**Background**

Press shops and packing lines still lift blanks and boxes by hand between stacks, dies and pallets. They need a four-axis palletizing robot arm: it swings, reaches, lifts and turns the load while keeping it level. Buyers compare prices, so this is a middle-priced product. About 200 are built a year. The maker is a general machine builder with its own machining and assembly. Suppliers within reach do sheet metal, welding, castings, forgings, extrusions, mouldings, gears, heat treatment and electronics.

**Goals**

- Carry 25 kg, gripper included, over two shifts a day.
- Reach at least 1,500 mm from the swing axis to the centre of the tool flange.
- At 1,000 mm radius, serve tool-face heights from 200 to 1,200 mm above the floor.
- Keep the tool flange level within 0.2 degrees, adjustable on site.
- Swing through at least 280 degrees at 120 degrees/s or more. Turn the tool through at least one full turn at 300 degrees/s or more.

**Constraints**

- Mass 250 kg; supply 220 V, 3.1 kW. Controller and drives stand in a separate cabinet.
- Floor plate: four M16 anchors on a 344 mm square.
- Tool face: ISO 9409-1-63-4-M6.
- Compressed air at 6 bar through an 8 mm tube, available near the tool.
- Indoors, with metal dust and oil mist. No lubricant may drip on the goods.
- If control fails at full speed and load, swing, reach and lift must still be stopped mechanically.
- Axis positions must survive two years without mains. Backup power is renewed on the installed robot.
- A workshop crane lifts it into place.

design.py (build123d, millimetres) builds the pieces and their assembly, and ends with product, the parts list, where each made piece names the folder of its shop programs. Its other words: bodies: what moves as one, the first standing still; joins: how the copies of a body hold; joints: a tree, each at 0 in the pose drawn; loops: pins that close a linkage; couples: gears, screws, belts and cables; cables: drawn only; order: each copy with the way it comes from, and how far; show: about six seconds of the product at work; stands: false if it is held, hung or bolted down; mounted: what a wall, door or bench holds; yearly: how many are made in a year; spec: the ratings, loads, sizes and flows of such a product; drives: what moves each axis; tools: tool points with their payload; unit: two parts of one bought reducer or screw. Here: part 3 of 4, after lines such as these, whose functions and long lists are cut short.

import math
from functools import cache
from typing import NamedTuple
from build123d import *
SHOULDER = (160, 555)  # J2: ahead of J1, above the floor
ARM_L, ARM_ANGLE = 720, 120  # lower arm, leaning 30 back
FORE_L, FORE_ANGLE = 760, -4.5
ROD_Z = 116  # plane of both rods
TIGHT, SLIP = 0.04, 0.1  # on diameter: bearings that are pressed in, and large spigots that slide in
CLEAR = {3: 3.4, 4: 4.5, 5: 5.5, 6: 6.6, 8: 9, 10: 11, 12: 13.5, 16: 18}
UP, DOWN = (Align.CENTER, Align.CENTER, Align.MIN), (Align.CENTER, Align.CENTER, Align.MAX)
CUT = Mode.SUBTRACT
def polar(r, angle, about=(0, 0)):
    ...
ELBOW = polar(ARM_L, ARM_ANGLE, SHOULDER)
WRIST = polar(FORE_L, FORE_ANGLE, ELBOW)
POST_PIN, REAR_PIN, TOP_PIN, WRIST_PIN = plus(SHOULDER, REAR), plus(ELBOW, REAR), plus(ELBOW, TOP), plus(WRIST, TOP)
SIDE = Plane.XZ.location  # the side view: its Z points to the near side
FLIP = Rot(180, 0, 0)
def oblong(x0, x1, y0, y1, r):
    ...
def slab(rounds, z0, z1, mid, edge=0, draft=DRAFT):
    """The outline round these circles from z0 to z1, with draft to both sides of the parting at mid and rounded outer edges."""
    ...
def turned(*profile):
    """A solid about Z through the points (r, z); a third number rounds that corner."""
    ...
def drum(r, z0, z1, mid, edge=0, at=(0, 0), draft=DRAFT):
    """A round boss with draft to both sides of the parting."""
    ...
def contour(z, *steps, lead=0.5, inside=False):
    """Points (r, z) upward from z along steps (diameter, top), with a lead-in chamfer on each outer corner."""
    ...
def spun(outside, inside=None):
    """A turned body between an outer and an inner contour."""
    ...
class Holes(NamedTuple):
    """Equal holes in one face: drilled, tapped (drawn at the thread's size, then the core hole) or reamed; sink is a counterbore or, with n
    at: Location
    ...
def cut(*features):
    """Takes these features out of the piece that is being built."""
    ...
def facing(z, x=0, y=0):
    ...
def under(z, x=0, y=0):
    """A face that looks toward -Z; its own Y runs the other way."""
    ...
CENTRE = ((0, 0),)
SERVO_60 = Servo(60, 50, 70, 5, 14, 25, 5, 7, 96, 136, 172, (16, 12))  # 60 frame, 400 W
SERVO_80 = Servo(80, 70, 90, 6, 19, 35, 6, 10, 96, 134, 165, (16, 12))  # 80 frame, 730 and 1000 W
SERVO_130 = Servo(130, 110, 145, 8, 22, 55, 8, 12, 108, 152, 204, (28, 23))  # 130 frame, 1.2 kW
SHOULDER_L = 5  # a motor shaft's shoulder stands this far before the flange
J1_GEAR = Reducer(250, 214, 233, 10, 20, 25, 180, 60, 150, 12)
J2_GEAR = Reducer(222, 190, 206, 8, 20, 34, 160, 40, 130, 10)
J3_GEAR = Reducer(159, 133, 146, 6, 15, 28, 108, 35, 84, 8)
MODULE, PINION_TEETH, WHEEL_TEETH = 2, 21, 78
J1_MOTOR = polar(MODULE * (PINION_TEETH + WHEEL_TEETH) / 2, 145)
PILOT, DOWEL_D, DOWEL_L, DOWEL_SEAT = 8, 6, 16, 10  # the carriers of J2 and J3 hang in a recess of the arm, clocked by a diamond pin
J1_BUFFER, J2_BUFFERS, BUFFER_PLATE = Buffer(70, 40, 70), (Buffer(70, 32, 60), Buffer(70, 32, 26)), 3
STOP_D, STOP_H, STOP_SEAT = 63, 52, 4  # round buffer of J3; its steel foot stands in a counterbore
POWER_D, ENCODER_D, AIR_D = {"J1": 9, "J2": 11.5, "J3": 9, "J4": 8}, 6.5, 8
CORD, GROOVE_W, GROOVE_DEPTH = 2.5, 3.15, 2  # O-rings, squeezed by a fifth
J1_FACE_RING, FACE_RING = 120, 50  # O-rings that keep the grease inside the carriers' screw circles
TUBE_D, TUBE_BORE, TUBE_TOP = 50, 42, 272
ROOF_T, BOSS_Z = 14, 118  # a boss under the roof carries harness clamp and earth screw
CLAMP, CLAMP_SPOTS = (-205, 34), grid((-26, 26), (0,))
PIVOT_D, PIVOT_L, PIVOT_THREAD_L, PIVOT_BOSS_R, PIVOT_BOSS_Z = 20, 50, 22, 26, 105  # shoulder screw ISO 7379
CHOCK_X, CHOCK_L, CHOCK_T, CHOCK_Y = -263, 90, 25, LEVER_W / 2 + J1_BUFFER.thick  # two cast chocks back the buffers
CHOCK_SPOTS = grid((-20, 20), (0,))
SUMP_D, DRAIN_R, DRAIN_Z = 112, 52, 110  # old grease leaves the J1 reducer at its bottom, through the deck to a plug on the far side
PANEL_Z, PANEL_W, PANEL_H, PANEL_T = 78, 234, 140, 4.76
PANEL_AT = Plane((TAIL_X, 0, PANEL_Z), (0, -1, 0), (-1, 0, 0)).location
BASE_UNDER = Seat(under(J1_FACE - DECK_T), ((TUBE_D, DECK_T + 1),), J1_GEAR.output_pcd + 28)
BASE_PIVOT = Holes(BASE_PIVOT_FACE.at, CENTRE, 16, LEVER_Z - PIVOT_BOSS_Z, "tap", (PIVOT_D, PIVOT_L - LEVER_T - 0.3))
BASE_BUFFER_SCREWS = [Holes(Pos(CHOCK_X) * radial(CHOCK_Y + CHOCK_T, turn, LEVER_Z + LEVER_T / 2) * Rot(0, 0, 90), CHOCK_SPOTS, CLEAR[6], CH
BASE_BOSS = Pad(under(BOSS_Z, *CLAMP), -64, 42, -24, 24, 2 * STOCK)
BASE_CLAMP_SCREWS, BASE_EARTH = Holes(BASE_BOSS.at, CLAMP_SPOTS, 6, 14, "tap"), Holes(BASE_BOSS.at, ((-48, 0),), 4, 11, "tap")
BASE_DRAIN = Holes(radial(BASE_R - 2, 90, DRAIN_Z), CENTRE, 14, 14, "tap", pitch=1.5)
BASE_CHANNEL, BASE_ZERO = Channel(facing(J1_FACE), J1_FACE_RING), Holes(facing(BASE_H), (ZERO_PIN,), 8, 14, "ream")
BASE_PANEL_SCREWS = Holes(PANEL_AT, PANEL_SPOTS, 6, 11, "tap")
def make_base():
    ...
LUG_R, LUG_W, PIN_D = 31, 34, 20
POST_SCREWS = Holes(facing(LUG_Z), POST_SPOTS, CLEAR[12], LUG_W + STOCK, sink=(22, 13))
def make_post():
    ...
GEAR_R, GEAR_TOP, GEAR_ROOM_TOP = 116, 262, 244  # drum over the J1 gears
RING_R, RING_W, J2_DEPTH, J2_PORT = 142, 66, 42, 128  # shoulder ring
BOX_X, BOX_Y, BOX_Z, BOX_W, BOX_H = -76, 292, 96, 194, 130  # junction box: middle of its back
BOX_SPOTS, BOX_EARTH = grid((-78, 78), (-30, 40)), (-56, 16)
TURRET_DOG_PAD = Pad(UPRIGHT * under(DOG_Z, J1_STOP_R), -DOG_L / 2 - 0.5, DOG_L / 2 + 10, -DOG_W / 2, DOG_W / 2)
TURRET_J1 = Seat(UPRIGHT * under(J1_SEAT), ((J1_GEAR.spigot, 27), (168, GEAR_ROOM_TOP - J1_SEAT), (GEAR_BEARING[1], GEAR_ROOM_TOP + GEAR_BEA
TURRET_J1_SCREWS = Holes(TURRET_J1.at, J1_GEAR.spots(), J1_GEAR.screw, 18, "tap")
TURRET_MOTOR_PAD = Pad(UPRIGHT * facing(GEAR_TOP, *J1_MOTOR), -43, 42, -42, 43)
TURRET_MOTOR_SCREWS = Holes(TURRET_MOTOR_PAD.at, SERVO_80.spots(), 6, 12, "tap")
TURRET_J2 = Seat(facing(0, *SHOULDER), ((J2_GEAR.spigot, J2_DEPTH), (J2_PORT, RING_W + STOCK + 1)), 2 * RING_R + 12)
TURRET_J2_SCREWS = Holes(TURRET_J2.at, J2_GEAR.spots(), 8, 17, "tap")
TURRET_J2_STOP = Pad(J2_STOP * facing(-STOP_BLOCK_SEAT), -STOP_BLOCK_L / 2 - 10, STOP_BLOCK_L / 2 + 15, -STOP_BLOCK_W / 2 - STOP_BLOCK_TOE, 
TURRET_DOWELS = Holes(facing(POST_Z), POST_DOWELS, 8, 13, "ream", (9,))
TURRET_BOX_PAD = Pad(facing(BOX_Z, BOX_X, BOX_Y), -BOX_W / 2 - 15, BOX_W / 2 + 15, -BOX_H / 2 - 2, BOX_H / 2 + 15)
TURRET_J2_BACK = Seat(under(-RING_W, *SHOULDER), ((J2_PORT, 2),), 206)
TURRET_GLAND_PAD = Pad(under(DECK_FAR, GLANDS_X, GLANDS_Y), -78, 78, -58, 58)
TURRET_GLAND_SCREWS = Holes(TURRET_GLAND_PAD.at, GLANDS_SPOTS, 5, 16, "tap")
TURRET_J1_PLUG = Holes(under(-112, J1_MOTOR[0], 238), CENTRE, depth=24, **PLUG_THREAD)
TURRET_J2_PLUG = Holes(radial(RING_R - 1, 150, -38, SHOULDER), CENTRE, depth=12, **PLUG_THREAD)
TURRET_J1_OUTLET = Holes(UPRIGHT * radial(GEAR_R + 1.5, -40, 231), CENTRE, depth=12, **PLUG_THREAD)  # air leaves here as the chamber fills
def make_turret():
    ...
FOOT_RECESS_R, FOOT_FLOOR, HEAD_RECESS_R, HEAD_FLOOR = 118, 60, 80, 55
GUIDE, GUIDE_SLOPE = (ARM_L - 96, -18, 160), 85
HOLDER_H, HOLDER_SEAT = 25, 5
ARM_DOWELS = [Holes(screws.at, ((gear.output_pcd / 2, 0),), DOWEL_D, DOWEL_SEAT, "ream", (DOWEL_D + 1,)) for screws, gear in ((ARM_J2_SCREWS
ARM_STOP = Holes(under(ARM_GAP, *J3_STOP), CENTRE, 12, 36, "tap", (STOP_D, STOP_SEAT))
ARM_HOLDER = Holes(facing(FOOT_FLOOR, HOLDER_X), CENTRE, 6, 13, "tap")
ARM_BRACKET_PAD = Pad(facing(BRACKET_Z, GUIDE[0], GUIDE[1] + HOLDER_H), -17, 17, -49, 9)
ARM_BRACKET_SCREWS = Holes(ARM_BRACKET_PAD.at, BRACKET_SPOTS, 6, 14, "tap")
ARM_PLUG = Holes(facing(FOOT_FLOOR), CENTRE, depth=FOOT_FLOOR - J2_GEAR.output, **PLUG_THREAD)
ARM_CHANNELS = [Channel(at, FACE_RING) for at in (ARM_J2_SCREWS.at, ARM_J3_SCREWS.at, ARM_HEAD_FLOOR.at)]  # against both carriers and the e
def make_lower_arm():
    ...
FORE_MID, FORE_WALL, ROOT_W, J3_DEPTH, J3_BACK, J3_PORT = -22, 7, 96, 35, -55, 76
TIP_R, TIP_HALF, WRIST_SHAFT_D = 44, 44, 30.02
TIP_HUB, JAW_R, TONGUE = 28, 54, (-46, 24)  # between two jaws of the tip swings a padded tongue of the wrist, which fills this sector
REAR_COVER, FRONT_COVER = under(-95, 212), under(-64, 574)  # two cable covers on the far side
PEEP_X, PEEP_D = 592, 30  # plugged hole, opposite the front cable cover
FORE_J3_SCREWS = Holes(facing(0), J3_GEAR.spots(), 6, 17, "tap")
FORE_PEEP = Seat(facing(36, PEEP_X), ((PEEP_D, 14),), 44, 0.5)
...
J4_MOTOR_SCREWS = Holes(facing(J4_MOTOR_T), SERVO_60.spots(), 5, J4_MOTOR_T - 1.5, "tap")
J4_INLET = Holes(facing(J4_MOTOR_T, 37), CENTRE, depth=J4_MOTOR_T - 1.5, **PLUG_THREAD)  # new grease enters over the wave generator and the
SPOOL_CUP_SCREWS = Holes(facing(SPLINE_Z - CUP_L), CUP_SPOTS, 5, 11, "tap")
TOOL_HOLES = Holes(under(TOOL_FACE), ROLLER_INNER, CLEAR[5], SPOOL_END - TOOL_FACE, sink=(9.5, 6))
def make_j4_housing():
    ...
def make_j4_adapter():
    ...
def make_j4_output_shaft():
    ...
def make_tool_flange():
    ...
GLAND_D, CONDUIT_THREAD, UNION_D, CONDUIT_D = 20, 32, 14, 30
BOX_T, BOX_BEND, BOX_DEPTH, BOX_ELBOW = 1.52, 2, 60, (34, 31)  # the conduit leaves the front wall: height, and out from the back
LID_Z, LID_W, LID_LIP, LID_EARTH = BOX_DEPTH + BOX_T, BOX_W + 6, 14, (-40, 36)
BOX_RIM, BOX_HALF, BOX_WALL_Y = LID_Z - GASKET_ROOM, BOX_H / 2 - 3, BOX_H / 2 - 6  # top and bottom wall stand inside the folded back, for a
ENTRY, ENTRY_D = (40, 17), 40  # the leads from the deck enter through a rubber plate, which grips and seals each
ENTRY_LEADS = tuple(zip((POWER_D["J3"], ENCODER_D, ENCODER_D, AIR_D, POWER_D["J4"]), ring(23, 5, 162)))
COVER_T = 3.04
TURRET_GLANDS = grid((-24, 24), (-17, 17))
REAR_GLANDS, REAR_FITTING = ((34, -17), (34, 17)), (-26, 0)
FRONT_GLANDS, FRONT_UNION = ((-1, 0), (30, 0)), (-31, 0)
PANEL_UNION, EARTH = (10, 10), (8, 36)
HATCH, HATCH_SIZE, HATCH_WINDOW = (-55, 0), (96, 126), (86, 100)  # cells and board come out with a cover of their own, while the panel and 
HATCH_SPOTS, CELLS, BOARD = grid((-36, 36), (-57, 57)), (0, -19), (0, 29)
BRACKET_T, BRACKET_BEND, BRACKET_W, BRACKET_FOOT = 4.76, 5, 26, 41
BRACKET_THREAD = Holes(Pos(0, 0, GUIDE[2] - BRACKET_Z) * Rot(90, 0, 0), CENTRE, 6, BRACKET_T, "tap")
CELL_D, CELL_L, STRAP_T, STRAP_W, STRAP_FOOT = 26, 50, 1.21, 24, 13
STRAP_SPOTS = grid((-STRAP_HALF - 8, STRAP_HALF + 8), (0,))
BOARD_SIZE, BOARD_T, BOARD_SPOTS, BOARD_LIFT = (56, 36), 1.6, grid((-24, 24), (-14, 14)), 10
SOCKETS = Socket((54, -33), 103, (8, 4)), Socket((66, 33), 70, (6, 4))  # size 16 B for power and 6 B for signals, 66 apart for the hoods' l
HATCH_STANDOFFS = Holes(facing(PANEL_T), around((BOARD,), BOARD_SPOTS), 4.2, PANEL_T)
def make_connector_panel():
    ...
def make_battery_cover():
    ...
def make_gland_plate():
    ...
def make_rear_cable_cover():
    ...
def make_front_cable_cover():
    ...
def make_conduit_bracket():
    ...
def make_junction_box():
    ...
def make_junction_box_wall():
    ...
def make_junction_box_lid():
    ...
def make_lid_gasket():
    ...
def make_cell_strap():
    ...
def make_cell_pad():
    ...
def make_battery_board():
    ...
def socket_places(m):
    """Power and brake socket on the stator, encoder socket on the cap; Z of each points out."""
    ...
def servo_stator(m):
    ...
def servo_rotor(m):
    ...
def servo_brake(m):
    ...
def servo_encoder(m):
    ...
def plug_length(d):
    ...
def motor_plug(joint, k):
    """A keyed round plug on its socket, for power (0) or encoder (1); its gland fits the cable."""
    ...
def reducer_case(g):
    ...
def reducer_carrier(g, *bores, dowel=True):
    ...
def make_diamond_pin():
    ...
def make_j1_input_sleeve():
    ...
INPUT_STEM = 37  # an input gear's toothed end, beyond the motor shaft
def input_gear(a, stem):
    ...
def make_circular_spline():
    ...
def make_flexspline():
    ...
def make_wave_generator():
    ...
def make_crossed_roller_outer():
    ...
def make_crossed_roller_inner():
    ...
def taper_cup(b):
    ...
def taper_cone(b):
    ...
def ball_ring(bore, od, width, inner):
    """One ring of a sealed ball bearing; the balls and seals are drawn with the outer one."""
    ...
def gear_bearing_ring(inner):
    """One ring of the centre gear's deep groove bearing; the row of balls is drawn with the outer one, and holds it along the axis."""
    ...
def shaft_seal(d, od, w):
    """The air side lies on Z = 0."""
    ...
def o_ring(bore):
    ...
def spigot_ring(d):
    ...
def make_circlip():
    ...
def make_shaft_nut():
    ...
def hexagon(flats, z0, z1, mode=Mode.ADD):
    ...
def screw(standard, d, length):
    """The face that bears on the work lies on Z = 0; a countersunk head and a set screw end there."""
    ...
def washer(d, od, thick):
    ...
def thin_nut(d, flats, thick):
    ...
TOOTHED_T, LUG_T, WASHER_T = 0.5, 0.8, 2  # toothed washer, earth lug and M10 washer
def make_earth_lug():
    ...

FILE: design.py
def make_stop_bush():
    return lathed(contour(0, (STOP_D - SLIP, STOP_H), lead=1), contour(0, (13, STOP_H), lead=0.2, inside=True))


def buffer_block(b, holes):
    with BuildPart() as buffer:
        Box(*b, align=UP)
        cut(holes)
    return buffer.part


def make_j1_buffer():
    return buffer_block(J1_BUFFER, Holes(under(0), CHOCK_SPOTS, 6, 12))


def j2_buffer(b):
    return buffer_block(b, Holes(facing(b.thick), CENTRE, CLEAR[5], b.thick, sink=(9.5, b.thick - BUFFER_PLATE)))


def make_lever_screw():
    with BuildPart() as body:
        add(spun(contour(-PIVOT_THREAD_L, (16, 0), (PIVOT_D - 0.04, PIVOT_L), (30, PIVOT_L + 14), lead=0.4)))
        hexagon(10, PIVOT_L + 6, PIVOT_L + 14, CUT)
    return body.part


def make_wrist_stop_pad():
    with BuildPart() as pad:
        Box(JAW_R - TONGUE_R, TONGUE_PAD_T, TONGUE_PAD_L)
    return pad.part


LINER_BORE, LINER_RIM = 37, 4
CLAMP_L, CLAMP_H, CLAMP_W, CLAMP_BORE, CLAMP_GAP, CLAMP_SINK = 71, 58, 30, 42, 1, 20  # DIN 3015-1, group 5: two screws draw its halves onto a rubber star
STAR_D, STAR_GRIP = CLAMP_BORE + 1, 0.5  # the star is larger than the bore, and each of its holes smaller than its lead
HARNESS_R, HARNESS_WAY = 13.5, -45  # eight leads lie on this circle round the J2 motor cable; the harness comes to the cable tube on this heading
LEADS = {"J2": (POWER_D["J2"], (0, 0)), **{name: (d, polar(HARNESS_R, 45 * k)) for k, (name, d) in enumerate(
    (("J4 encoder", ENCODER_D), ("J3 encoder", ENCODER_D), ("J2 encoder", ENCODER_D), ("J1 encoder", ENCODER_D), ("J1", POWER_D["J1"]), ("J3", POWER_D["J3"]), ("J4", POWER_D["J4"]), ("air", AIR_D)))}}


def in_harness(lead):
    """Where a lead lies in the level run of the harness: to the left of its middle, and above it."""
    ahead, left, _ = (Rot(0, 0, -HARNESS_WAY) * Pos(*LEADS[lead][1])).position
    return left, -ahead


def make_tube_liner():
    r, seat = LINER_BORE / 2, TUBE_BORE / 2 + 0.04
    return turned((r, -16), (seat - 0.5, -16), (seat, -15), (seat, 0), (24, 0), (24, LINER_RIM, 1), (r, LINER_RIM, 4))


def make_harness_clamp_half():
    with BuildPart() as half:
        with BuildSketch(Plane.XZ):
            with Locations((0, CLAMP_GAP / 2)):
                Rectangle(CLAMP_L, (CLAMP_H - CLAMP_GAP) / 2, align=(Align.CENTER, Align.MIN))
            Circle(CLAMP_BORE / 2, mode=CUT)
        extrude(amount=CLAMP_W / 2, both=True)
        cut(Holes(facing(CLAMP_H / 2), CLAMP_SPOTS, CLEAR[6], CLAMP_H / 2, sink=(11, CLAMP_SINK)))
    return half.part


def make_cable_star():
    with BuildPart() as star:
        with BuildSketch(Plane.YZ):
            Circle(STAR_D / 2)
            for lead, (d, _) in LEADS.items():
                with Locations(in_harness(lead)):
                    Circle((d - STAR_GRIP) / 2, mode=CUT)
        extrude(amount=CLAMP_W / 2, both=True)
    return star.part


def make_cable_entry_plate():
    r = ENTRY_D / 2 + 0.2  # the rubber is larger than its hole
    with BuildPart() as plate:
        add(turned((0, -5), (r - 1, -5), (r, -4), (r, 0), (r + 3, 0), (r + 3, 3, 1.5), (0, 3)))
        cut(*(Holes(facing(3), (spot,), d, 8) for d, spot in ENTRY_LEADS))
    return plate.part


GLAND_H = 27


def make_gland():
    with BuildPart() as gland:
        add(turned((0, -9), (GLAND_D / 2, -9), (GLAND_D / 2, 0), (11, 0), (11, 20), (12, 20), (11.5, GLAND_H, 4), (0, GLAND_H)))
        hexagon(25, 0, 6)
        hexagon(25, 10, 20)
        Hole(6)
    return gland.part


def make_air_union():
    with BuildPart() as union:
        add(spun(contour(-18, (UNION_D, 0), (15, 16))))
        hexagon(17, 0, 5)
        Hole(4.1)
    return union.part


BEND_R, FITTING_L = 32, 44


def fitting_mouth(angle):
    """Where the conduit leaves a fitting that bends toward X."""
    return Pos(BEND_R, 0, 6) * Rot(0, angle, 0) * Pos(-BEND_R, 0, FITTING_L)


def conduit_fitting(angle):
    bore, length = CONDUIT_D / 2 - 2, FITTING_L
    with BuildPart() as fitting:
        hexagon(38, 0, 6)
        add(drum(CONDUIT_THREAD / 2, -11, 0, 0, draft=0))
        Hole(bore)
        if angle:
            with BuildSketch(Plane.XY.offset(6)):
                Circle(18)
                Circle(bore, mode=CUT)
            revolve(axis=Axis((BEND_R, 0, 6), (0, 1, 0)), revolution_arc=angle)
        add(fitting_mouth(angle) * spun(contour(-length, (39, 10 - length), (44, 0), lead=1.5), contour(-length, (2 * bore, -18), (CONDUIT_D + 0.6, 0), lead=0.2, inside=True)))
    return fitting.part


def make_conduit_holder():
    with BuildPart() as holder:
        with BuildSketch(Plane.YZ):
            Rectangle(22, 12, align=(Align.CENTER, Align.MIN))
            with Locations((0, HOLDER_H)):
                Circle(CONDUIT_D / 2 + 6)
                Circle(CONDUIT_D / 2 + 0.8, mode=CUT)
        extrude(amount=13, both=True)
        cut(Holes(facing(50), CENTRE, CLEAR[6], 50, sink=(11.5, 50 - HOLDER_SEAT)))
    return holder.part


def make_hole_plug():
    r = PEEP_D / 2 + 0.3  # the rubber is larger than its hole
    return turned((0, 2.5), (12, 2.5), (r + 2, 1), (r + 2, 0), (r, 0), (r, -7), (r - 1, -9), (r - 4, -9), (r - 4, 0), (0, 0))


def make_drip_cup():
    return lathed(contour(-5.5, (8, 0), (20, 42)))


def heavy_duty_socket(s):
    x = s.length / 2
    with BuildPart() as housing:
        for (end, half, corner), z0, z1 in (((x + 5.5, 22, 5), 0, 4), ((x - 5, 21, 6), 0, 28), ((x - 12.5, 16, 3), -20, 0)):  # flange, collar and insert
            add(slab(oblong(-end, end, -half, half, corner), z0, z1, 0, 0, 0))
        add(slab(oblong(9.5 - x, x - 9.5, -17, 17, 4), 14, 28, 14, 0, 0), mode=CUT)
        with Locations((0, 0, 14)):
            with GridLocations(8, 6.5, *s.contacts):
                Cylinder(1.3, 10, align=UP)  # contacts
        with Locations(*(Pos(side * (x - 21.5), 0, 19) * Rot(90, 0, 0) for side in (-1, 1))):
            Cylinder(3, 48)  # pegs for the hood's levers
        cut(Holes(facing(4), s.spots(), CLEAR[4], 4))
    return housing.part


BLOCK_Y, BLOCK_H, BLOCK_EAR = BOX_SPOTS[0][1], 52, 2


def make_connector_block():
    with BuildPart() as block:
        add(slab(oblong(-86, 86, BLOCK_Y - 22, BLOCK_Y + 8, 3), 0, BLOCK_EAR, 0, 0, 0))
        add(slab(oblong(-68, 68, BLOCK_Y - 22, BLOCK_Y + 8, 2), 0, BLOCK_H, 0, 0, 0))
        with Locations((0, BLOCK_Y - 7, BLOCK_H)):
            with GridLocations(17, 1, 7, 1):
                Box(1.2, 32, 6, mode=CUT)
        cut(Holes(facing(BLOCK_EAR), (BOX_SPOTS[0], BOX_SPOTS[2]), CLEAR[6], BLOCK_EAR))
    return block.part


def make_lid_standoff():
    with BuildPart() as standoff:
        hexagon(10, 0, BOX_DEPTH)
        Cylinder(3, 10, align=DOWN)
        cut(Holes(facing(BOX_DEPTH), CENTRE, 6, 12))
    return standoff.part


# ---------------------------------------------------------------- where everything stands
ARM_AT = SIDE * Pos(*SHOULDER) * Rot(0, 0, ARM_ANGLE)
HEAD_AT = ARM_AT * Pos(ARM_L, 0)
FORE_AT = SIDE * Pos(*ELBOW) * Rot(0, 0, FORE_ANGLE)
TIP_AT = FORE_AT * Pos(FORE_L, 0)
PLATE_AT, WRIST_AT = SIDE * Pos(*ELBOW), SIDE * Pos(*WRIST)
J1_AT, J2_AT, HAND_AT = SIDE * TURRET_J1.at, SIDE * TURRET_J2.at, WRIST_AT * J4_AT
J2_ADAPTER_AT, J3_ADAPTER_AT = SIDE * TURRET_J2_BACK.at, FORE_AT * FORE_J3_BACK.at
J4_ADAPTER_AT = HAND_AT * Pos(0, 0, SPLINE_Z + SPLINE_W)
MOTOR_AT = {"J1": SIDE * TURRET_MOTOR_PAD.at * Rot(0, 0, 180), "J2": J2_ADAPTER_AT * Pos(0, 0, J2_ADAPTER.thick) * Rot(0, 0, -90),
            "J3": J3_ADAPTER_AT * Pos(0, 0, J3_ADAPTER.thick), "J4": J4_ADAPTER_AT * Pos(0, 0, J4_MOTOR_T) * Rot(0, 0, 90)}
SERVOS = {"J1": SERVO_80, "J2": SERVO_130, "J3": SERVO_80, "J4": SERVO_60}
CARRIED_BY = {"J1": "turret", "J2": "turret", "J3": "forearm", "J4": "wrist"}
INPUT_END_AT = [MOTOR_AT[j] * under(-SERVOS[j].shaft_l - INPUT_STEM) for j in ("J2", "J3")]
MESH = math.degrees(math.atan2(J1_MOTOR[1], J1_MOTOR[0]))
J1_ROTOR_AT = Pos(*J1_MOTOR, GEAR_TOP) * Rot(0, 0, MESH + 180)
PINION_AT = J1_ROTOR_AT * Pos(0, 0, -SHOULDER_L - PINION_L)
SLEEVE_AT = Rot(0, 0, MESH + 180 / WHEEL_TEETH)
WAVE_AT = HAND_AT * Pos(0, 0, SPLINE_Z) * Rot(0, 0, 90)
DOG_AT, LEVER_AT, STOP_BLOCK_AT = SIDE * TURRET_DOG_PAD.at, BASE_PIVOT.at, SIDE * TURRET_J2_STOP.at
J1_BUFFER_AT, J2_BUFFER_AT = [holes.at * under(-CHOCK_T) for holes in BASE_BUFFER_SCREWS], [STOP_BLOCK_AT * holes.at for holes in STOP_BLOCK_BUFFERS]
CLAMP_AT = facing(BOSS_Z - CLAMP_H / 2, *CLAMP)
STAR_AT = CLAMP_AT * Rot(0, 0, 90)
STOP_BUSH_AT = ARM_AT * ARM_STOP.at * facing(-STOP_SEAT)
TONGUE_PAD_AT = [WRIST_AT * face * Pos((TONGUE_R + JAW_R) / 2, side * TONGUE_PAD_T / 2) for face, side in zip(TONGUE_FACES, (-1, 1))]
LINER_AT = [under(TUBE_OUT[0][1]), facing(TUBE_TOP)]

BOX_AT = SIDE * TURRET_BOX_PAD.at
BOX_ELBOW_AT = BOX_AT * Plane((BOX_W / 2, *BOX_ELBOW), (0, 1, 0), (1, 0, 0)).location
GLAND_PLATE_AT, REAR_AT, FRONT_AT = SIDE * TURRET_GLAND_PAD.at, FORE_AT * REAR_COVER, FORE_AT * FRONT_COVER
REAR_FITTING_AT = REAR_AT * Pos(*REAR_FITTING, COVER_T)
BRACKET_AT, HATCH_AT = ARM_AT * ARM_BRACKET_PAD.at, PANEL_AT * facing(PANEL_T, *HATCH)
HOLDER_AT = [ARM_AT * ARM_HOLDER.at * Rot(0, 0, 18), PLATE_AT * PLATE_HOLDER_PAD.at * Rot(0, 0, 28), BRACKET_AT * BRACKET_THREAD.at * Rot(0, 0, GUIDE_SLOPE)]
CELLS_AT, BOARD_AT = HATCH_AT * under(0, *CELLS), HATCH_AT * under(PANEL_T - BOARD_LIFT, *BOARD)
BOX_WALL_AT = [BOX_AT * Pos(0, y, (BOX_T + BOX_RIM) / 2) * Rot(90, 0, 0) for y in (BOX_WALL_Y, BOX_T - BOX_WALL_Y)]
ENTRY_AT, STUD_AT = BOX_AT * facing(BOX_T, *ENTRY), BOX_AT * under(LID_Z + BOX_T, *LID_EARTH)
# Earth lugs: on the panel, in the junction box, in the base and in the box's lid.
EARTH_AT = [PANEL_AT * under(-TOOTHED_T, *EARTH) * Rot(0, 0, 90), BOX_AT * facing(BOX_T + TOOTHED_T, *BOX_EARTH),
            BASE_BOSS.at * facing(TOOTHED_T, *BASE_EARTH.spots[0]) * Rot(0, 0, -90), STUD_AT * facing(BOX_T + TOOTHED_T) * Rot(0, 0, 90)]
IN_CHANNEL = facing(CORD / 2 - GROOVE_DEPTH)
CHEEK_AT = [WRIST_AT, WRIST_AT * FLIP]
# Rod eyes: on the post, at the plate's rear and top, and on the wrist. Z points away from the lug.
EYE_AT = [SIDE * Pos(*pin, ROD_Z) * Rot(0, 0, angle) * side for pin, angle, side in
          ((POST_PIN, ARM_ANGLE, Pos()), (REAR_PIN, ARM_ANGLE + 180, FLIP), (TOP_PIN, FORE_ANGLE, FLIP), (WRIST_PIN, FORE_ANGLE + 180, Pos()))]
LUG_BODIES, ROD_BODIES = ("turret", "plate", "plate", "wrist"), ("rear rod", "rear rod", "upper rod", "upper rod")
BALL_AT = [eye * Pos(0, 0, CLIP_Z - k * BALL_W) for eye in EYE_AT for k in (2, 1)]
END_PLATE_AT = [eye * under(PIN_END - 1) for eye in EYE_AT]
ROD_NUT_AT = [eye * EYE_END.at for eye in EYE_AT]
HUB_BEARING_AT = [PLATE_AT * under(HUB_SEAT0), PLATE_AT * facing(HUB_SEAT1)]
WRIST_BEARING_AT = [cheek * under(WRIST_BEARING_Z) for cheek in CHEEK_AT]


def on(frame, holes, lift=0):
    return [frame * holes.at * Pos(*spot, lift) for spot in holes.spots]


def over(frame, spots, lift=0):
    return [frame * Pos(*spot, lift) for spot in spots]


GLAND_AT = over(GLAND_PLATE_AT, TURRET_GLANDS, COVER_T) + over(REAR_AT, REAR_GLANDS, COVER_T) + over(FRONT_AT, FRONT_GLANDS, COVER_T)
UNION_AT = [PANEL_AT * Pos(*PANEL_UNION, PANEL_T), FRONT_AT * Pos(*FRONT_UNION, COVER_T)]
SOCKET_AT = over(PANEL_AT, [s.at for s in SOCKETS], PANEL_T)
GREASE_AT = [frame * holes.at * Pos(0, 0, -1) for frame, holes in ((SIDE, TURRET_J1_PLUG), (SIDE, TURRET_J2_PLUG), (ARM_AT, ARM_PLUG), (FORE_AT, FORE_PLUG), (HEAD_AT, ELBOW_PLUG), (HAND_AT, J4_PLUG),
                                                                         (SIDE, TURRET_J1_OUTLET), (J4_ADAPTER_AT, J4_INLET))]
PLUG_AT = {j: [MOTOR_AT[j] * at for at in socket_places(SERVOS[j])] for j in SERVOS}

# Socket cap screws are class 12.9. All screws but those for earth are set with thread lock, which also seals those that enter a grease chamber.
# name: standard, thread, length, the body that carries it, and its places
SCREWS = {
    "J1 case screw": ("ISO4762", 10, 35, "turret", on(SIDE, TURRET_J1_SCREWS, J1_GEAR.flange)),
    "J1 carrier screw": ("ISO4762", 12, 45, "base", over(BASE_UNDER.at, J1_GEAR.output_spots())),
    "Centre gear screw": ("ISO4762", 6, 16, "centre gear", on(SLEEVE_AT * Pos(0, 0, WHEEL_Z), WHEEL_SCREWS, -WHEEL_SCREWS.sink[1])),
    "J1 pinion screw": ("ISO4762", 6, 20, "J1 rotor", [PINION_AT * under(-4)]),
    "J1 motor screw": ("ISO4762", 6, 20, "turret", on(SIDE, TURRET_MOTOR_SCREWS, SERVO_80.flange)),
    "Stop dog screw": ("ISO4762", 12, 30, "turret", on(DOG_AT, DOG_HOLES, -DOG_HOLES.sink[1])),
    "Stop block screw": ("ISO4762", 16, 110, "turret", on(STOP_BLOCK_AT, STOP_BLOCK_HOLE, -STOP_BLOCK_HOLE.sink[1])),
    "J1 buffer screw": ("ISO4762", 6, 35, "base", [at for holes in BASE_BUFFER_SCREWS for at in on(Pos(), holes)]),
    "J2 buffer screw": ("ISO4762", 5, 10, "turret", [at * facing(BUFFER_PLATE) for at in J2_BUFFER_AT]),
    "Stop screw": ("ISO4762", 12, 80, "lower arm", [STOP_BUSH_AT * facing(STOP_H)]),
    "Post screw": ("ISO4762", 12, 40, "turret", on(SIDE, POST_SCREWS, -POST_SCREWS.sink[1])),
    "J2 case screw": ("ISO4762", 8, 35, "turret", on(SIDE, TURRET_J2_SCREWS, J2_GEAR.flange)),
    "J2 adapter screw": ("ISO4762", 8, 30, "turret", on(J2_ADAPTER_AT, J2_ADAPTER.screws())),
    "J2 motor screw": ("ISO4762", 8, 25, "turret", on(J2_ADAPTER_AT, J2_ADAPTER.motor_screws(), SERVO_130.flange)),
    "J2 input screw": ("ISO4762", 6, 50, "J2 rotor", [INPUT_END_AT[0] * facing(SEAL_WASHER_T)]),
    "J2 carrier screw": ("ISO4762", 10, 40, "lower arm", over(ARM_AT, J2_GEAR.output_spots(), FOOT_FLOOR + WASHER_T)),
    "J3 case screw": ("ISO4762", 6, 30, "forearm", on(FORE_AT, FORE_J3_SCREWS, J3_GEAR.flange)),
    "J3 adapter screw": ("ISO4762", 6, 25, "forearm", on(J3_ADAPTER_AT, J3_ADAPTER.screws())),
    "J3 motor screw": ("ISO4762", 6, 20, "forearm", on(J3_ADAPTER_AT, J3_ADAPTER.motor_screws(), SERVO_80.flange)),
    "J3 input screw": ("ISO4762", 6, 50, "J3 rotor", [INPUT_END_AT[1] * facing(SEAL_WASHER_T)]),
    "J3 carrier screw": ("ISO4762", 8, 50, "lower arm", on(HEAD_AT, ELBOW_SCREWS)),
    "J3 holding screw": ("ISO4762", 8, 35, "lower arm", over(HEAD_AT, HOLDING_SPOTS, HEAD_FLOOR)),
    "Hub cap screw": ("ISO10642", 4, 12, "plate", on(PLATE_AT * facing(HUB_Z1), HUB_CAP_HOLES)),
    "Wrist cap screw": ("ISO10642", 5, 16, "wrist", [at for cheek in CHEEK_AT for at in on(cheek * facing(CHEEK_Z1), WRIST_CAP_HOLES)]),
    "J4 housing screw": ("ISO4762", 6, 20, "wrist", on(HAND_AT, J4_FLANGE_HOLES)),
    "J4 bearing screw": ("ISO4762", 5, 20, "wrist", on(HAND_AT, J4_ROLLER_SCREWS, ROLLER_W - 5.4)),
    "J4 spline screw": ("ISO4762", 5, 35, "wrist", on(J4_ADAPTER_AT, J4_ADAPTER_HOLES)),
    "J4 motor screw": ("ISO4762", 5, 16, "wrist", on(J4_ADAPTER_AT, J4_MOTOR_SCREWS, SERVO_60.flange)),
    "J4 input screw": ("ISO4762", 5, 16, "J4 rotor", [WAVE_AT * under(-3)]),
    "Flexspline screw": ("ISO4762", 5, 16, "flange", on(HAND_AT, SPOOL_CUP_SCREWS, CUP_BOSS_T)),
    "Tool flange screw": ("ISO4762", 5, 40, "flange", on(HAND_AT, TOOL_HOLES, -TOOL_HOLES.sink[1])),
    "Pin screw": ("ISO10642", 8, 20, None, [at * facing(END_PLATE_T) for at in END_PLATE_AT]),
    "Box screw": ("ISO7380", 6, 12, "turret", [BOX_AT * Pos(x, y, BOX_T + BLOCK_EAR * (y == BLOCK_Y)) for x, y in BOX_SPOTS]),
    "Lid screw": ("ISO7380", 6, 12, "turret", [BOX_AT * facing(BOX_DEPTH + 2 * BOX_T)]),
    "Holder screw": ("ISO7380", 6, 16, None, [at * facing(HOLDER_SEAT) for at in HOLDER_AT[:2]]),
    "Short holder screw": ("ISO7380", 6, 10, "lower arm", [HOLDER_AT[2] * facing(HOLDER_SEAT)]),
    "Bracket screw": ("ISO4762", 6, 16, "lower arm", on(ARM_AT, ARM_BRACKET_SCREWS, BRACKET_T)),
    "Gland plate screw": ("ISO7380", 5, 12, "turret", on(SIDE, TURRET_GLAND_SCREWS, COVER_T)),
    "Cable cover screw": ("ISO7380", 5, 12, "forearm", [at for holes in FORE_COVER_SCREWS for at in on(FORE_AT, holes, COVER_T)]),
    "Panel screw": ("ISO7380", 6, 12, "base", on(Pos(), BASE_PANEL_SCREWS, PANEL_T)),
    "Battery cover screw": ("ISO7380", 4, 8, "base", over(HATCH_AT, HATCH_SPOTS, PANEL_T)),
    "Socket screw": ("ISO4762", 4, 8, "base", [at for socket_at, s in zip(SOCKET_AT, SOCKETS) for at in over(socket_at, s.spots(), 4)]),
    "Strap screw": ("ISO7380", 4, 6, "base", over(CELLS_AT, STRAP_SPOTS, STRAP_T)),
    "Earth screw": ("ISO7380", 4, 6, "base", [EARTH_AT[0] * facing(LUG_T)]),
    "Box earth screw": ("ISO7380", 4, 10, "turret", [EARTH_AT[1] * facing(LUG_T)]),
    "Base earth screw": ("ISO7380", 4, 10, "base", [EARTH_AT[2] * facing(LUG_T)]),
    "Harness clamp screw": ("ISO4762", 6, 50, "base", on(Pos(), BASE_CLAMP_SCREWS, CLAMP_H - CLAMP_SINK)),
    "Board screw": ("ISO7380", 3, 6, "base", over(BOARD_AT, BOARD_SPOTS, BOARD_T)),
}


def many(places, piece):
    return [at * piece for at in places]


def screws(name):
    return many(SCREWS[name][4], screw(*SCREWS[name][:3]))


if __name__ == "__main__":
    assembly = Compound(children=[
        Pos() * make_base(),  # Base-1
        SIDE * make_turret(),  # Turret-1
        SIDE * make_post(),  # Post-1
        ARM_AT * make_lower_arm(),  # Lower arm-1
        FORE_AT * make_forearm(),  # Forearm-1
        PLATE_AT * make_triangle_plate(),  # Triangle plate-1
        WRIST_AT * make_wrist(),  # Wrist-1
        *many(EYE_AT[::2], make_rod_eye()),  # Rod eye
        *many(EYE_AT[1::2], make_fine_rod_eye()),  # Fine rod eye
        *many(ROD_NUT_AT[::2], thin_nut(ROD_D, 36, ROD_NUT_T)),  # Rod lock nut
        *many(ROD_NUT_AT[1::2], thin_nut(ROD_D, 36, ROD_NUT_T)),  # Fine rod lock nut
        EYE_AT[0] * make_rear_rod_tube(),  # Rear rod tube-1
        EYE_AT[2] * make_upper_rod_tube(),  # Upper rod tube-1
        *many(EYE_AT, make_rod_pin()),  # Rod pin
        *many([eye * facing(-EYE_HALF + EYE_SHOULDER - SPACER_L) for eye in EYE_AT], make_rod_spacer()),  # Rod spacer
        *many(END_PLATE_AT, make_pin_end_plate()),  # Pin end plate
        *many(BALL_AT, ball_ring(PIN_D, BALL_OD, BALL_W, False)),  # Rod bearing outer ring
        *many(BALL_AT, ball_ring(PIN_D, BALL_OD, BALL_W, True)),  # Rod bearing inner ring
        *many([eye * facing(CLIP_Z + 0.05) for eye in EYE_AT], make_circlip()),  # Circlip
        *many(on(SIDE, TURRET_DOWELS, -11), spun(contour(0, (8, 20), lead=0.7))),  # Post dowel
        Pos() * make_cable_tube(),  # Cable tube-1
        *many(LINER_AT, make_tube_liner()),  # Tube liner
        *many([CLAMP_AT, CLAMP_AT * FLIP], make_harness_clamp_half()),  # Harness clamp half
        STAR_AT * make_cable_star(),  # Cable star-1
        BASE_DRAIN.at * facing(-1) * screw("DIN906", 14, 10),  # Drain plug-1
        J1_AT * reducer_case(J1_GEAR),  # J1 reducer case-1
        J1_AT * reducer_carrier(J1_GEAR, (66, J1_GEAR.output - 10), (SUMP_D, J1_GEAR.output), dowel=False),  # J1 reducer carrier-1
        SLEEVE_AT * make_j1_input_sleeve(),  # J1 reducer input sleeve-1
        SLEEVE_AT * Pos(0, 0, WHEEL_Z) * make_centre_gear(),  # Centre gear-1
        facing(GEAR_ROOM_TOP) * gear_bearing_ring(False),  # Centre gear bearing outer ring-1
        facing(GEAR_ROOM_TOP) * gear_bearing_ring(True),  # Centre gear bearing inner ring-1
        under(GEAR_ROOM_TOP + 21) * shaft_seal(TUBE_D, 72, 8),  # Cable tube seal-1
        BASE_CHANNEL.at * IN_CHANNEL * o_ring(J1_FACE_RING),  # J1 face O-ring-1
        PINION_AT * make_pinion(),  # J1 pinion-1
        PINION_AT * under(0) * washer(6.4, 25, 4),  # J1 pinion washer-1
        DOG_AT * make_stop_dog(),  # Stop dog-1
        LEVER_AT * make_stop_lever(),  # Stop lever-1
        LEVER_AT * facing(-BASE_PIVOT.sink[1]) * make_lever_screw(),  # Lever screw-1
        *many(J1_BUFFER_AT, make_j1_buffer()),  # J1 buffer
        STOP_BLOCK_AT * make_stop_block(),  # Stop block-1
        J2_BUFFER_AT[0] * j2_buffer(J2_BUFFERS[0]),  # J2 forward buffer-1
        J2_BUFFER_AT[1] * j2_buffer(J2_BUFFERS[1]),  # J2 back buffer-1
        STOP_BUSH_AT * make_stop_bush(),  # Stop bush-1
        *many(TONGUE_PAD_AT, make_wrist_stop_pad()),  # Wrist stop pad
        J2_AT * reducer_case(J2_GEAR),  # J2 reducer case-1
        ARM_AT * reducer_carrier(J2_GEAR, (42, -20), (26, J2_GEAR.output)),  # J2 reducer carrier-1
        MOTOR_AT["J2"] * input_gear(J2_ADAPTER, 24),  # J2 reducer input gear-1
        J1_AT * facing(-8) * spigot_ring(J1_GEAR.spigot),  # J1 reducer O-ring-1
        J2_AT * facing(-8) * spigot_ring(J2_GEAR.spigot),  # J2 reducer O-ring-1
        *many([at for holes in ARM_DOWELS for at in on(ARM_AT, holes, -DOWEL_SEAT)], make_diamond_pin()),  # Arm dowel
        *many([ARM_AT * channel.at * IN_CHANNEL for channel in ARM_CHANNELS], o_ring(FACE_RING)),  # Arm face O-ring
        *many(over(ARM_AT, J2_GEAR.output_spots(), FOOT_FLOOR), washer(10.5, 20, WASHER_T)),  # J2 carrier washer
        J2_ADAPTER_AT * make_j2_adapter(),  # J2 adapter-1
        J2_ADAPTER_AT * facing(J2_ADAPTER.groove_z()) * spigot_ring(J2_PORT),  # J2 adapter O-ring-1
        J2_ADAPTER_AT * under(J2_ADAPTER.seal_z()) * shaft_seal(J2_ADAPTER.sleeve, J2_ADAPTER.seal_od, 7),  # J2 input seal-1
        FORE_AT * reducer_case(J3_GEAR),  # J3 reducer case-1
        HEAD_AT * reducer_carrier(J3_GEAR, (20, J3_GEAR.output)),  # J3 reducer carrier-1
        MOTOR_AT["J3"] * input_gear(J3_ADAPTER, 18),  # J3 reducer input gear-1
        *many(INPUT_END_AT, washer(6.2, 10, SEAL_WASHER_T)),  # Input screw seal
        FORE_AT * facing(-8) * spigot_ring(J3_GEAR.spigot),  # J3 reducer O-ring-1
        J3_ADAPTER_AT * make_j3_adapter(),  # J3 adapter-1
        J3_ADAPTER_AT * DRIP_CUP.at * make_drip_cup(),  # Drip cup-1
        J3_ADAPTER_AT * DRIP_PLUG.at * facing(-1.5) * screw("DIN906", 8, 8),  # Drip way plug-1
        J3_ADAPTER_AT * facing(J3_ADAPTER.groove_z()) * spigot_ring(J3_PORT),  # J3 adapter O-ring-1
        J3_ADAPTER_AT * under(J3_ADAPTER.seal_z()) * shaft_seal(J3_ADAPTER.sleeve, J3_ADAPTER.seal_od, 7),  # J3 input seal-1
        HEAD_AT * make_elbow_shaft(),  # Elbow shaft-1
        *many(HUB_BEARING_AT, taper_cup(TAPER_32008)),  # Plate bearing outer ring
        *many(HUB_BEARING_AT, taper_cone(TAPER_32008)),  # Plate bearing inner ring
        HEAD_AT * facing(HUB_SEAT0) * make_bearing_spacer(),  # Bearing spacer-1
        PLATE_AT * facing(HUB_Z0 + 1) * shaft_seal(HUB_SEAL_D, HUB_SEAL_OD, 8),  # Plate seal-1
        HEAD_AT * facing(NUT_Z) * make_shaft_nut(),  # Elbow shaft nut-1
        PLATE_AT * facing(HUB_Z1) * make_hub_cap(),  # Hub cap-1
        TIP_AT * make_wrist_shaft(),  # Wrist shaft-1
        *many([cheek * facing(TIP_HALF) for cheek in CHEEK_AT], make_seal_sleeve()),  # Seal sleeve
        *many([cheek * facing(CHEEK_Z0 + 2) for cheek in CHEEK_AT], shaft_seal(WRIST_TRACK, CHEEK_BORE, 7)),  # Wrist seal
        *many(WRIST_BEARING_AT, taper_cup(TAPER_32006)),  # Wrist bearing outer ring
        *many(WRIST_BEARING_AT, taper_cone(TAPER_32006)),  # Wrist bearing inner ring
        *many([cheek * facing(WRIST_BEARING_Z) for cheek in CHEEK_AT], washer(45, CHEEK_BORE - 0.1, SHIM_T)),  # Wrist shim
        *many([cheek * facing(CHEEK_Z1) for cheek in CHEEK_AT], make_wrist_cap()),  # Wrist cap
        HAND_AT * make_j4_housing(),  # J4 housing-1
        HAND_AT * facing(J4_SEAL_Z) * shaft_seal(CUP_BOSS, J4_SEAL_OD, 8),  # J4 output seal-1
        J4_ADAPTER_AT * make_j4_adapter(),  # J4 adapter-1
        HAND_AT * facing(SPLINE_Z) * make_circular_spline(),  # J4 circular spline-1
        HAND_AT * facing(SPLINE_Z) * make_flexspline(),  # J4 flexspline-1
        WAVE_AT * make_wave_generator(),  # J4 wave generator-1
        WAVE_AT * under(0) * washer(5.3, 20, 3),  # J4 input washer-1
        HAND_AT * facing(ROLLER_Z) * make_crossed_roller_outer(),  # J4 bearing outer ring-1
        HAND_AT * facing(ROLLER_Z) * make_crossed_roller_inner(),  # J4 bearing inner ring-1
        HAND_AT * make_j4_output_shaft(),  # J4 output shaft-1
        HAND_AT * make_tool_flange(),  # Tool flange-1
        MOTOR_AT["J1"] * servo_stator(SERVO_80),  # J1 motor stator-1
        J1_ROTOR_AT * servo_rotor(SERVO_80),  # J1 motor rotor-1
        MOTOR_AT["J1"] * servo_brake(SERVO_80),  # J1 motor brake-1
        MOTOR_AT["J1"] * servo_encoder(SERVO_80),  # J1 motor encoder-1
        PLUG_AT["J1"][0] * motor_plug("J1", 0),  # J1 motor plug-1
        PLUG_AT["J1"][1] * motor_plug("J1", 1),  # J1 encoder plug-1
        MOTOR_AT["J2"] * servo_stator(SERVO_130),  # J2 motor stator-1
        MOTOR_AT["J2"] * servo_rotor(SERVO_130),  # J2 motor rotor-1
        MOTOR_AT["J2"] * servo_brake(SERVO_130),  # J2 motor brake-1
        MOTOR_AT["J2"] * servo_encoder(SERVO_130),  # J2 motor encoder-1
        PLUG_AT["J2"][0] * motor_plug("J2", 0),  # J2 motor plug-1
        PLUG_AT["J2"][1] * motor_plug("J2", 1),  # J2 encoder plug-1
        MOTOR_AT["J3"] * servo_stator(SERVO_80),  # J3 motor stator-1
        MOTOR_AT["J3"] * servo_rotor(SERVO_80),  # J3 motor rotor-1
        MOTOR_AT["J3"] * servo_brake(SERVO_80),  # J3 motor brake-1
        MOTOR_AT["J3"] * servo_encoder(SERVO_80),  # J3 motor encoder-1
        PLUG_AT["J3"][0] * motor_plug("J3", 0),  # J3 motor plug-1
        PLUG_AT["J3"][1] * motor_plug("J3", 1),  # J3 encoder plug-1
        MOTOR_AT["J4"] * servo_stator(SERVO_60),  # J4 motor stator-1
        MOTOR_AT["J4"] * servo_rotor(SERVO_60),  # J4 motor rotor-1
        MOTOR_AT["J4"] * servo_brake(SERVO_60),  # J4 motor brake-1
        MOTOR_AT["J4"] * servo_encoder(SERVO_60),  # J4 motor encoder-1
        PLUG_AT["J4"][0] * motor_plug("J4", 0),  # J4 motor plug-1
        PLUG_AT["J4"][1] * motor_plug("J4", 1),  # J4 encoder plug-1
        *many(GREASE_AT, screw("DIN906", 10, 8)),  # Grease plug
        BOX_AT * make_junction_box(),  # Junction box-1
        *many(BOX_WALL_AT, make_junction_box_wall()),  # Junction box wall
        ENTRY_AT * make_cable_entry_plate(),  # Cable entry plate-1
        BOX_AT * make_junction_box_lid(),  # Junction box lid-1
        BOX_AT * make_lid_gasket(),  # Lid gasket-1
        STUD_AT * spun(contour(0, (4, 10), lead=0.1)),  # Lid earth stud-1
        EARTH_AT[3] * facing(LUG_T) * thin_nut(4, 7, 3.2),  # Lid earth nut-1
        BOX_AT * facing(BOX_T) * make_connector_block(),  # Connector block-1
        BOX_AT * facing(BOX_T) * make_lid_standoff(),  # Lid standoff-1
        BOX_ELBOW_AT * conduit_fitting(45),  # Turret conduit elbow-1
        REAR_FITTING_AT * conduit_fitting(0),  # Forearm conduit fitting-1
        *many([BOX_ELBOW_AT * under(-BOX_T), REAR_FITTING_AT * under(-COVER_T)], thin_nut(CONDUIT_THREAD, 36, 4)),  # Conduit lock nut
        *many(HOLDER_AT, make_conduit_holder()),  # Conduit holder
        BRACKET_AT * make_conduit_bracket(),  # Conduit bracket-1
        GLAND_PLATE_AT * make_gland_plate(),  # Gland plate-1
        REAR_AT * make_rear_cable_cover(),  # Rear cable cover-1
        FRONT_AT * make_front_cable_cover(),  # Front cable cover-1
        *many(GLAND_AT, make_gland()),  # Cable gland
        *many([at * under(-COVER_T) for at in GLAND_AT], thin_nut(GLAND_D, 24, 3)),  # Gland lock nut
        *many(UNION_AT, make_air_union()),  # Air union
        *many([at * under(-thick) for at, thick in zip(UNION_AT, (PANEL_T, COVER_T))], thin_nut(UNION_D, 17, 4)),  # Air union nut
        FORE_AT * FORE_PEEP.at * make_hole_plug(),  # Hole plug-1
        PANEL_AT * make_connector_panel(),  # Connector panel-1
        HATCH_AT * make_battery_cover(),  # Battery cover-1
        SOCKET_AT[0] * heavy_duty_socket(SOCKETS[0]),  # Heavy-duty socket-1
        SOCKET_AT[1] * heavy_duty_socket(SOCKETS[1]),  # Signal socket-1
        *many([CELLS_AT * Pos(x, CELL_L / 2, CELL_D / 2) * Rot(90, 0, 0) for x in (-CELL_D / 2, CELL_D / 2)], spun(contour(0, (CELL_D, CELL_L), lead=1))),  # Backup cell
        CELLS_AT * make_cell_strap(),  # Cell strap-1
        CELLS_AT * make_cell_pad(),  # Cell pad-1
        *many([at * FLIP for at in on(HATCH_AT, HATCH_STANDOFFS)], washer(3, 4.2, BOARD_LIFT)),  # Board standoff
        *many(EARTH_AT, make_earth_lug()),  # Earth lug
        *many([at * FLIP for at in EARTH_AT], washer(4.3, 8, TOOTHED_T)),  # Earth washer
        BOARD_AT * make_battery_board(),  # Battery board-1
        *screws("J1 case screw"),  # J1 case screw
        *screws("J1 carrier screw"),  # J1 carrier screw
        *screws("Centre gear screw"),  # Centre gear screw
        *screws("J1 pinion screw"),  # J1 pinion screw
        *screws("J1 motor screw"),  # J1 motor screw
        *screws("Stop dog screw"),  # Stop dog screw
        *screws("Stop block screw"),  # Stop block screw
        *screws("J1 buffer screw"),  # J1 buffer screw
        *screws("J2 buffer screw"),  # J2 buffer screw
        *screws("Stop screw"),  # Stop screw
        *screws("Post screw"),  # Post screw
        *screws("J2 case screw"),  # J2 case screw
        *screws("J2 adapter screw"),  # J2 adapter screw
        *screws("J2 motor screw"),  # J2 motor screw
        *screws("J2 input screw"),  # J2 input screw
        *screws("J2 carrier screw"),  # J2 carrier screw
        *screws("J3 case screw"),  # J3 case screw
        *screws("J3 adapter screw"),  # J3 adapter screw
        *screws("J3 motor screw"),  # J3 motor screw
        *screws("J3 input screw"),  # J3 input screw
        *screws("J3 carrier screw"),  # J3 carrier screw
        *screws("J3 holding screw"),  # J3 holding screw
        *screws("Hub cap screw"),  # Hub cap screw
        *screws("Wrist cap screw"),  # Wrist cap screw
        *screws("J4 housing screw"),  # J4 housing screw
        *screws("J4 bearing screw"),  # J4 bearing screw
        *screws("J4 spline screw"),  # J4 spline screw
        *screws("J4 motor screw"),  # J4 motor screw
        *screws("J4 input screw"),  # J4 input screw
        *screws("Flexspline screw"),  # Flexspline screw
        *screws("Tool flange screw"),  # Tool flange screw
        *screws("Pin screw"),  # Pin screw
        *screws("Box screw"),  # Box screw
        *screws("Lid screw"),  # Lid screw
        *screws("Holder screw"),  # Holder screw
        *screws("Short holder screw"),  # Short holder screw
        *screws("Bracket screw"),  # Bracket screw
        *screws("Gland plate screw"),  # Gland plate screw
        *screws("Cable cover screw"),  # Cable cover screw

        *screws("Panel screw"),  # Panel screw
        *screws("Battery cover screw"),  # Battery cover screw
        *screws("Socket screw"),  # Socket screw
        *screws("Strap screw"),  # Strap screw
        *screws("Earth screw"),  # Earth screw
        *screws("Box earth screw"),  # Box earth screw
        *screws("Base earth screw"),  # Base earth screw
        *screws("Harness clamp screw"),  # Harness clamp screw
        *screws("Board screw"),  # Board screw
    ])


# ---------------------------------------------------------------- cables
def xyz(place):
    return [round(v, 2) for v in place.position]


def way(frame, direction=(0, 0, 1)):
    return [round(v, 4) for v in ((frame * Pos(*direction)).position - frame.position).normalized()]


def via(body, frame, point, direction=(0, 0, 1)):
    return [body, xyz(frame * Pos(*point)), way(frame, direction)]


def cable(d, *through, finish="black rubber"):
    return {"d": d, "finish": finish, "through": list(through)}


WORLD, IN = Pos(), (0, 0, -1)
CONDUIT_R = 96  # of the conduit's bend inside the arm's head
GUIDE_BEND = HOLDER_AT[2] * Pos(-14, CONDUIT_R, HOLDER_H)
# The harness lies in a bow with 50 of slack for the panel; beyond the clamp it curls loosely to the tube. X of each place runs along it.
HARNESS = [Pos(-266, -88, 76), Pos(CLAMP[0], -27, 86) * Rot(0, 0, 90), STAR_AT * Pos(-CLAMP_W / 2 - 2), STAR_AT * Pos(CLAMP_W / 2 + 2), Pos(-148, 110, 68) * Rot(0, 22, 0),
           Rot(0, 0, HARNESS_WAY) * Pos(-56, 0, 34)]


def riser(start, lead):
    """From the rear panel through the harness clamp, then loose along the base and up the cable tube."""
    spot = LEADS[lead][1]
    return [start, *(via("base", at, (0, *in_harness(lead)), (1, 0, 0)) for at in HARNESS), via("base", WORLD, (*spot, TUBE_OUT[0][1] - LINER_RIM)), via("turret", WORLD, (*spot, TUBE_TOP))]


def from_socket(k, x):
    return via("base", SOCKET_AT[k], (x, 0, -20), IN)


def into_plug(joint, k):
    return [via(CARRIED_BY[joint], PLUG_AT[joint][k], (0, 0, plug_length(SERVOS[joint].sockets[k]) + z), IN) for z in (14, 2)]


def through_gland(body, k):
    return [via(body, GLAND_AT[k], (0, 0, z)) for z in (-12, GLAND_H)]


def to_turret_motor(joint, k, gland, height, *loop):
    x, lead = GLAND_AT[gland].position.X, joint + " encoder" * k
    inside = [via("turret", WORLD, (-52, -20, height), (-1, -0.3, 0)), via("turret", WORLD, (x + 38, -30, GLAND_AT[gland].position.Z + 4 * (gland % 2)), (-1, 0, -0.1 * (gland % 2)))]
    return cable(LEADS[lead][0], *riser(from_socket(k, (-9, 15)[k] if joint == "J1" else (-27, 5)[k]), lead), *inside, *through_gland("turret", gland),
                 *(via("turret", WORLD, *p) for p in loop), *into_plug(joint, k))


def to_junction_box(k, start, lead, finish="black rubber"):
    d, (x, y) = ENTRY_LEADS[k]
    return cable(d, *riser(start, lead), via("turret", ENTRY_AT, (x + 8, y + 2, -48), (-0.4, 0, 1)), via("turret", ENTRY_AT, (x, y, -6)), via("turret", ENTRY_AT, (x, y, 3)),
                 via("turret", BOX_AT, (ENTRY[0] + x, BLOCK_Y + 8, 37 + y), (0, -1, 0)), finish=finish)


def from_conduit(x, y):
    return via("forearm", REAR_AT, (REAR_FITTING[0] + x, y, -6), IN)


def to_wrist(k, *loop):
    return cable(ENCODER_D if k else POWER_D["J4"], from_conduit(5, 12 * k - 6), via("forearm", FORE_AT, (240, 8 - 16 * k, -46), (1, 0, 0.1)), via("forearm", FORE_AT, (520, 8 - 16 * k, -16), (1, 0, 0)),
                 *through_gland("forearm", 6 + k), *loop, *into_plug("J4", k))


# Supplies, all from the controller's cabinet through the two sockets on the base:
#   motor rails: three-phase 0 to 220 V from one servo driver an axis; J1 4.4 A (13.2 peak) and J3 3 A (9 peak) on cores of 0.75 mm2, J2 7 A (21 peak) on 1.5 mm2 and two contacts each,
#     J4 2.8 A (8.4 peak) on 0.5 mm2; screened cable for torsion to 360 degrees a metre
#   brakes: 24 V, 0.3 to 0.8 A each, from the drivers' brake outputs, on a pair of 0.25 mm2 in each motor cable
#   stop button: category 1 of IEC 60204-1; the drivers brake at peak torque, then the cabinet's safety relay cuts their power and drops the holding brakes
#   encoders: 5 V, 0.15 A each, and a serial pair to the driver's feedback input; 3.6 V backup, 50 uA each, from the battery board through the signal socket
#   earth: a core of each motor cable; leads to a screw of their own in base, panel, junction box and lid, each over a toothed washer
#   air: 6 bar from the union on the base to the union on the forearm
# J1 twists the leads over 0.6 m or more: from the clamp in the base to the glands or the entry plate, loose in the lined tube.
# The leads of J3 and J4 and the air tube pass the connector block in the junction box and share the conduit to the forearm.
CABLES = [
    to_turret_motor("J1", 0, 1, 308, ((-250, 93, 309), (0.3, 0.2, 0.9)), ((-214, 74, 343), (0.7, -0.7, 0.1))),
    to_turret_motor("J1", 1, 3, 298, ((-212, 84, 310), (-0.2, 0.3, 1)), ((-208, 72, 385), (0.2, -0.4, 1))),
    to_turret_motor("J2", 0, 0, 322, ((-240, 120, 380), (0.3, 0.4, 1)), ((-90, 150, 640), (0.6, 0, 0.8)), ((90, 165, 758), (1, 0, 0.1))),
    to_turret_motor("J2", 1, 2, 312, ((-196, 124, 370), (0.3, 0.5, 1)), ((-50, 200, 630), (0.6, 0.2, 0.8)), ((110, 250, 738), (1, 0.2, 0))),
    to_junction_box(0, from_socket(0, 27), "J3"),
    to_junction_box(4, from_socket(0, 9), "J4"),
    to_junction_box(3, via("base", UNION_AT[0], (0, 0, -10), IN), "air", "blue plastic"),
    to_junction_box(2, from_socket(1, -15), "J4 encoder"),
    to_junction_box(1, from_socket(1, -5), "J3 encoder"),
    cable(21,  # four cables and the air tube, drawn as one bundle
          via("turret", BOX_AT, (-40, BLOCK_Y + 8, 38), (0, 1, 0)), via("turret", BOX_AT, (26, BOX_ELBOW[0], 44), (1, 0, 0)), via("turret", BOX_ELBOW_AT, (0, 0, -10)), via("turret", BOX_ELBOW_AT, (0, 0, 4))),
    cable(CONDUIT_D, via("turret", BOX_ELBOW_AT * fitting_mouth(45), (0, 0, -16)), via("turret", BOX_ELBOW_AT * fitting_mouth(45), (0, 0, 4)),
          via("turret", WORLD, (170, -122, 446), (0.72, 0.1, 0.68)), via("lower arm", WORLD, (208, -110, 545), (-0.2, 0.15, 1)),
          via("lower arm", HOLDER_AT[0], (-14, 0, HOLDER_H), (1, 0, 0)), via("lower arm", HOLDER_AT[0], (14, 0, HOLDER_H), (1, 0, 0)), via("lower arm", ARM_AT, (230, 16, 78), (1, 0, -0.05)),
          *(via("lower arm", GUIDE_BEND * Rot(0, 0, -turn), (0, -CONDUIT_R, 0), (1, 0, 0)) for turn in (GUIDE_SLOPE, GUIDE_SLOPE / 2)),
          *(via("lower arm", HOLDER_AT[2], (x, 0, HOLDER_H), (1, 0, 0)) for x in (-14, 14)),
          via("lower arm", WORLD, (-152, -218, 1106), (-0.45, -0.89, 0.08)),  # a free bow, outside the hub, takes up the lower arm's swing
          via("plate", WORLD, (-336, -265, 1195), (-0.55, 0.42, 0.72)), via("plate", WORLD, (-346, -211, 1280), (0.35, 0.45, 0.82)),
          via("plate", HOLDER_AT[1], (-14, 0, HOLDER_H), (1, 0, 0)), via("plate", HOLDER_AT[1], (14, 0, HOLDER_H), (1, 0, 0)),
          via("plate", WORLD, (-194, -96, 1392), (0.05, 1, 0.08)), via("plate", WORLD, (-214, 120, 1384), (-0.1, 1, -0.2)), via("plate", WORLD, (-196, 256, 1296), (0.45, 0.45, -0.77)),
          via("forearm", WORLD, (-88, 262, 1200), (0.8, -0.45, -0.4)),  # slack for the forearm's swing
          via("forearm", REAR_FITTING_AT * fitting_mouth(0), (0, 0, 4), IN), via("forearm", REAR_FITTING_AT * fitting_mouth(0), (0, 0, -16), IN), finish="black plastic"),
    cable(POWER_D["J3"], from_conduit(-5, 5), via("forearm", REAR_AT, (2, 11, -42), (1, 0.2, 0)), *through_gland("forearm", 5), via("forearm", FORE_AT, (196, -42, -166), (-1, 0, 0)), *into_plug("J3", 0)),
    cable(ENCODER_D, from_conduit(-5, -5), via("forearm", REAR_AT, (2, -11, -42), (1, -0.2, 0)), *through_gland("forearm", 4), via("forearm", FORE_AT, (244, -14, -184), (-0.3, -0.7, -0.65)),
          via("forearm", FORE_AT, (176, -40, -214), (-1, 0.1, -0.1)), *into_plug("J3", 1)),
    # J4's leads cross the wrist pivot in wide bows on the far side, which keep a radius of ten diameters at every slope of the forearm
    to_wrist(0, via("forearm", FORE_AT, (660, 30, -218), (0.87, 0.3, -0.4)), via("wrist", WRIST_AT, (72, 82, -215), (0.87, 0.23, 0.44))),
    to_wrist(1, via("forearm", FORE_AT, (683, 52, -216), (0.78, 0.51, -0.36)), via("wrist", WRIST_AT, (82, 143, -203), (0.77, 0.42, 0.48))),
    cable(AIR_D, from_conduit(7, 0), via("forearm", FORE_AT, (242, 0, -56), (1, 0, 0.1)), via("forearm", FORE_AT, (505, 0, -16), (1, 0, 0)), via("forearm", FRONT_AT, (*FRONT_UNION, -18)),
          via("forearm", FRONT_AT, (*FRONT_UNION, -6)), finish="blue plastic"),
    *(cable(2.5, via("base", CELLS_AT, (x, -CELL_L / 2, CELL_D / 2), (0, -1, 0)), via("base", BOARD_AT, (x / 2, 4, 24), (0, -1, 0)), via("base", BOARD_AT, (x / 2, -10, BOARD_T), IN), finish="red plastic")
      for x in (-CELL_D / 2, CELL_D / 2)),
    cable(4, via("base", BOARD_AT, (0, 10, BOARD_T)), via("base", WORLD, (-300, 84, 84), (1, 0.3, -0.5)), via("base", WORLD, (-268, 56, 62), (0, -1, 0)),  # a loop lets the battery cover come out by 120
          via("base", WORLD, (-310, 14, 62), (-0.5, -1, 0.1)), via("base", WORLD, (-326, -36, 88), (-0.4, -0.6, 0.7)), via("base", SOCKET_AT[1], (-18, -9, -20)), finish="grey plastic"),
    cable(3.5, via("base", EARTH_AT[0], (0, -14, 2.2), (0, -1, 0.3)), via("base", EARTH_AT[0], (6, -24, 24)), via("base", EARTH_AT[0], (14, -34, 38), (0.6, -1, 0)), via("base", SOCKET_AT[0], (-20, 10, -20)), finish="green plastic"),
    cable(3.5, via("turret", EARTH_AT[1], (0, -14, 2.2), (0, -1, 0)), via("turret", BOX_AT, (BOX_EARTH[0], BLOCK_Y + 8, 10), (0, -1, 0)), finish="green plastic"),
    cable(3.5, via("base", EARTH_AT[2], (0, -14, 2.2), (0, -1, 0.2)), via("base", WORLD, (-312, 14, 70), (-0.6, -0.6, -0.6)), via("base", SOCKET_AT[0], (-34, 10, -20)), finish="green plastic"),
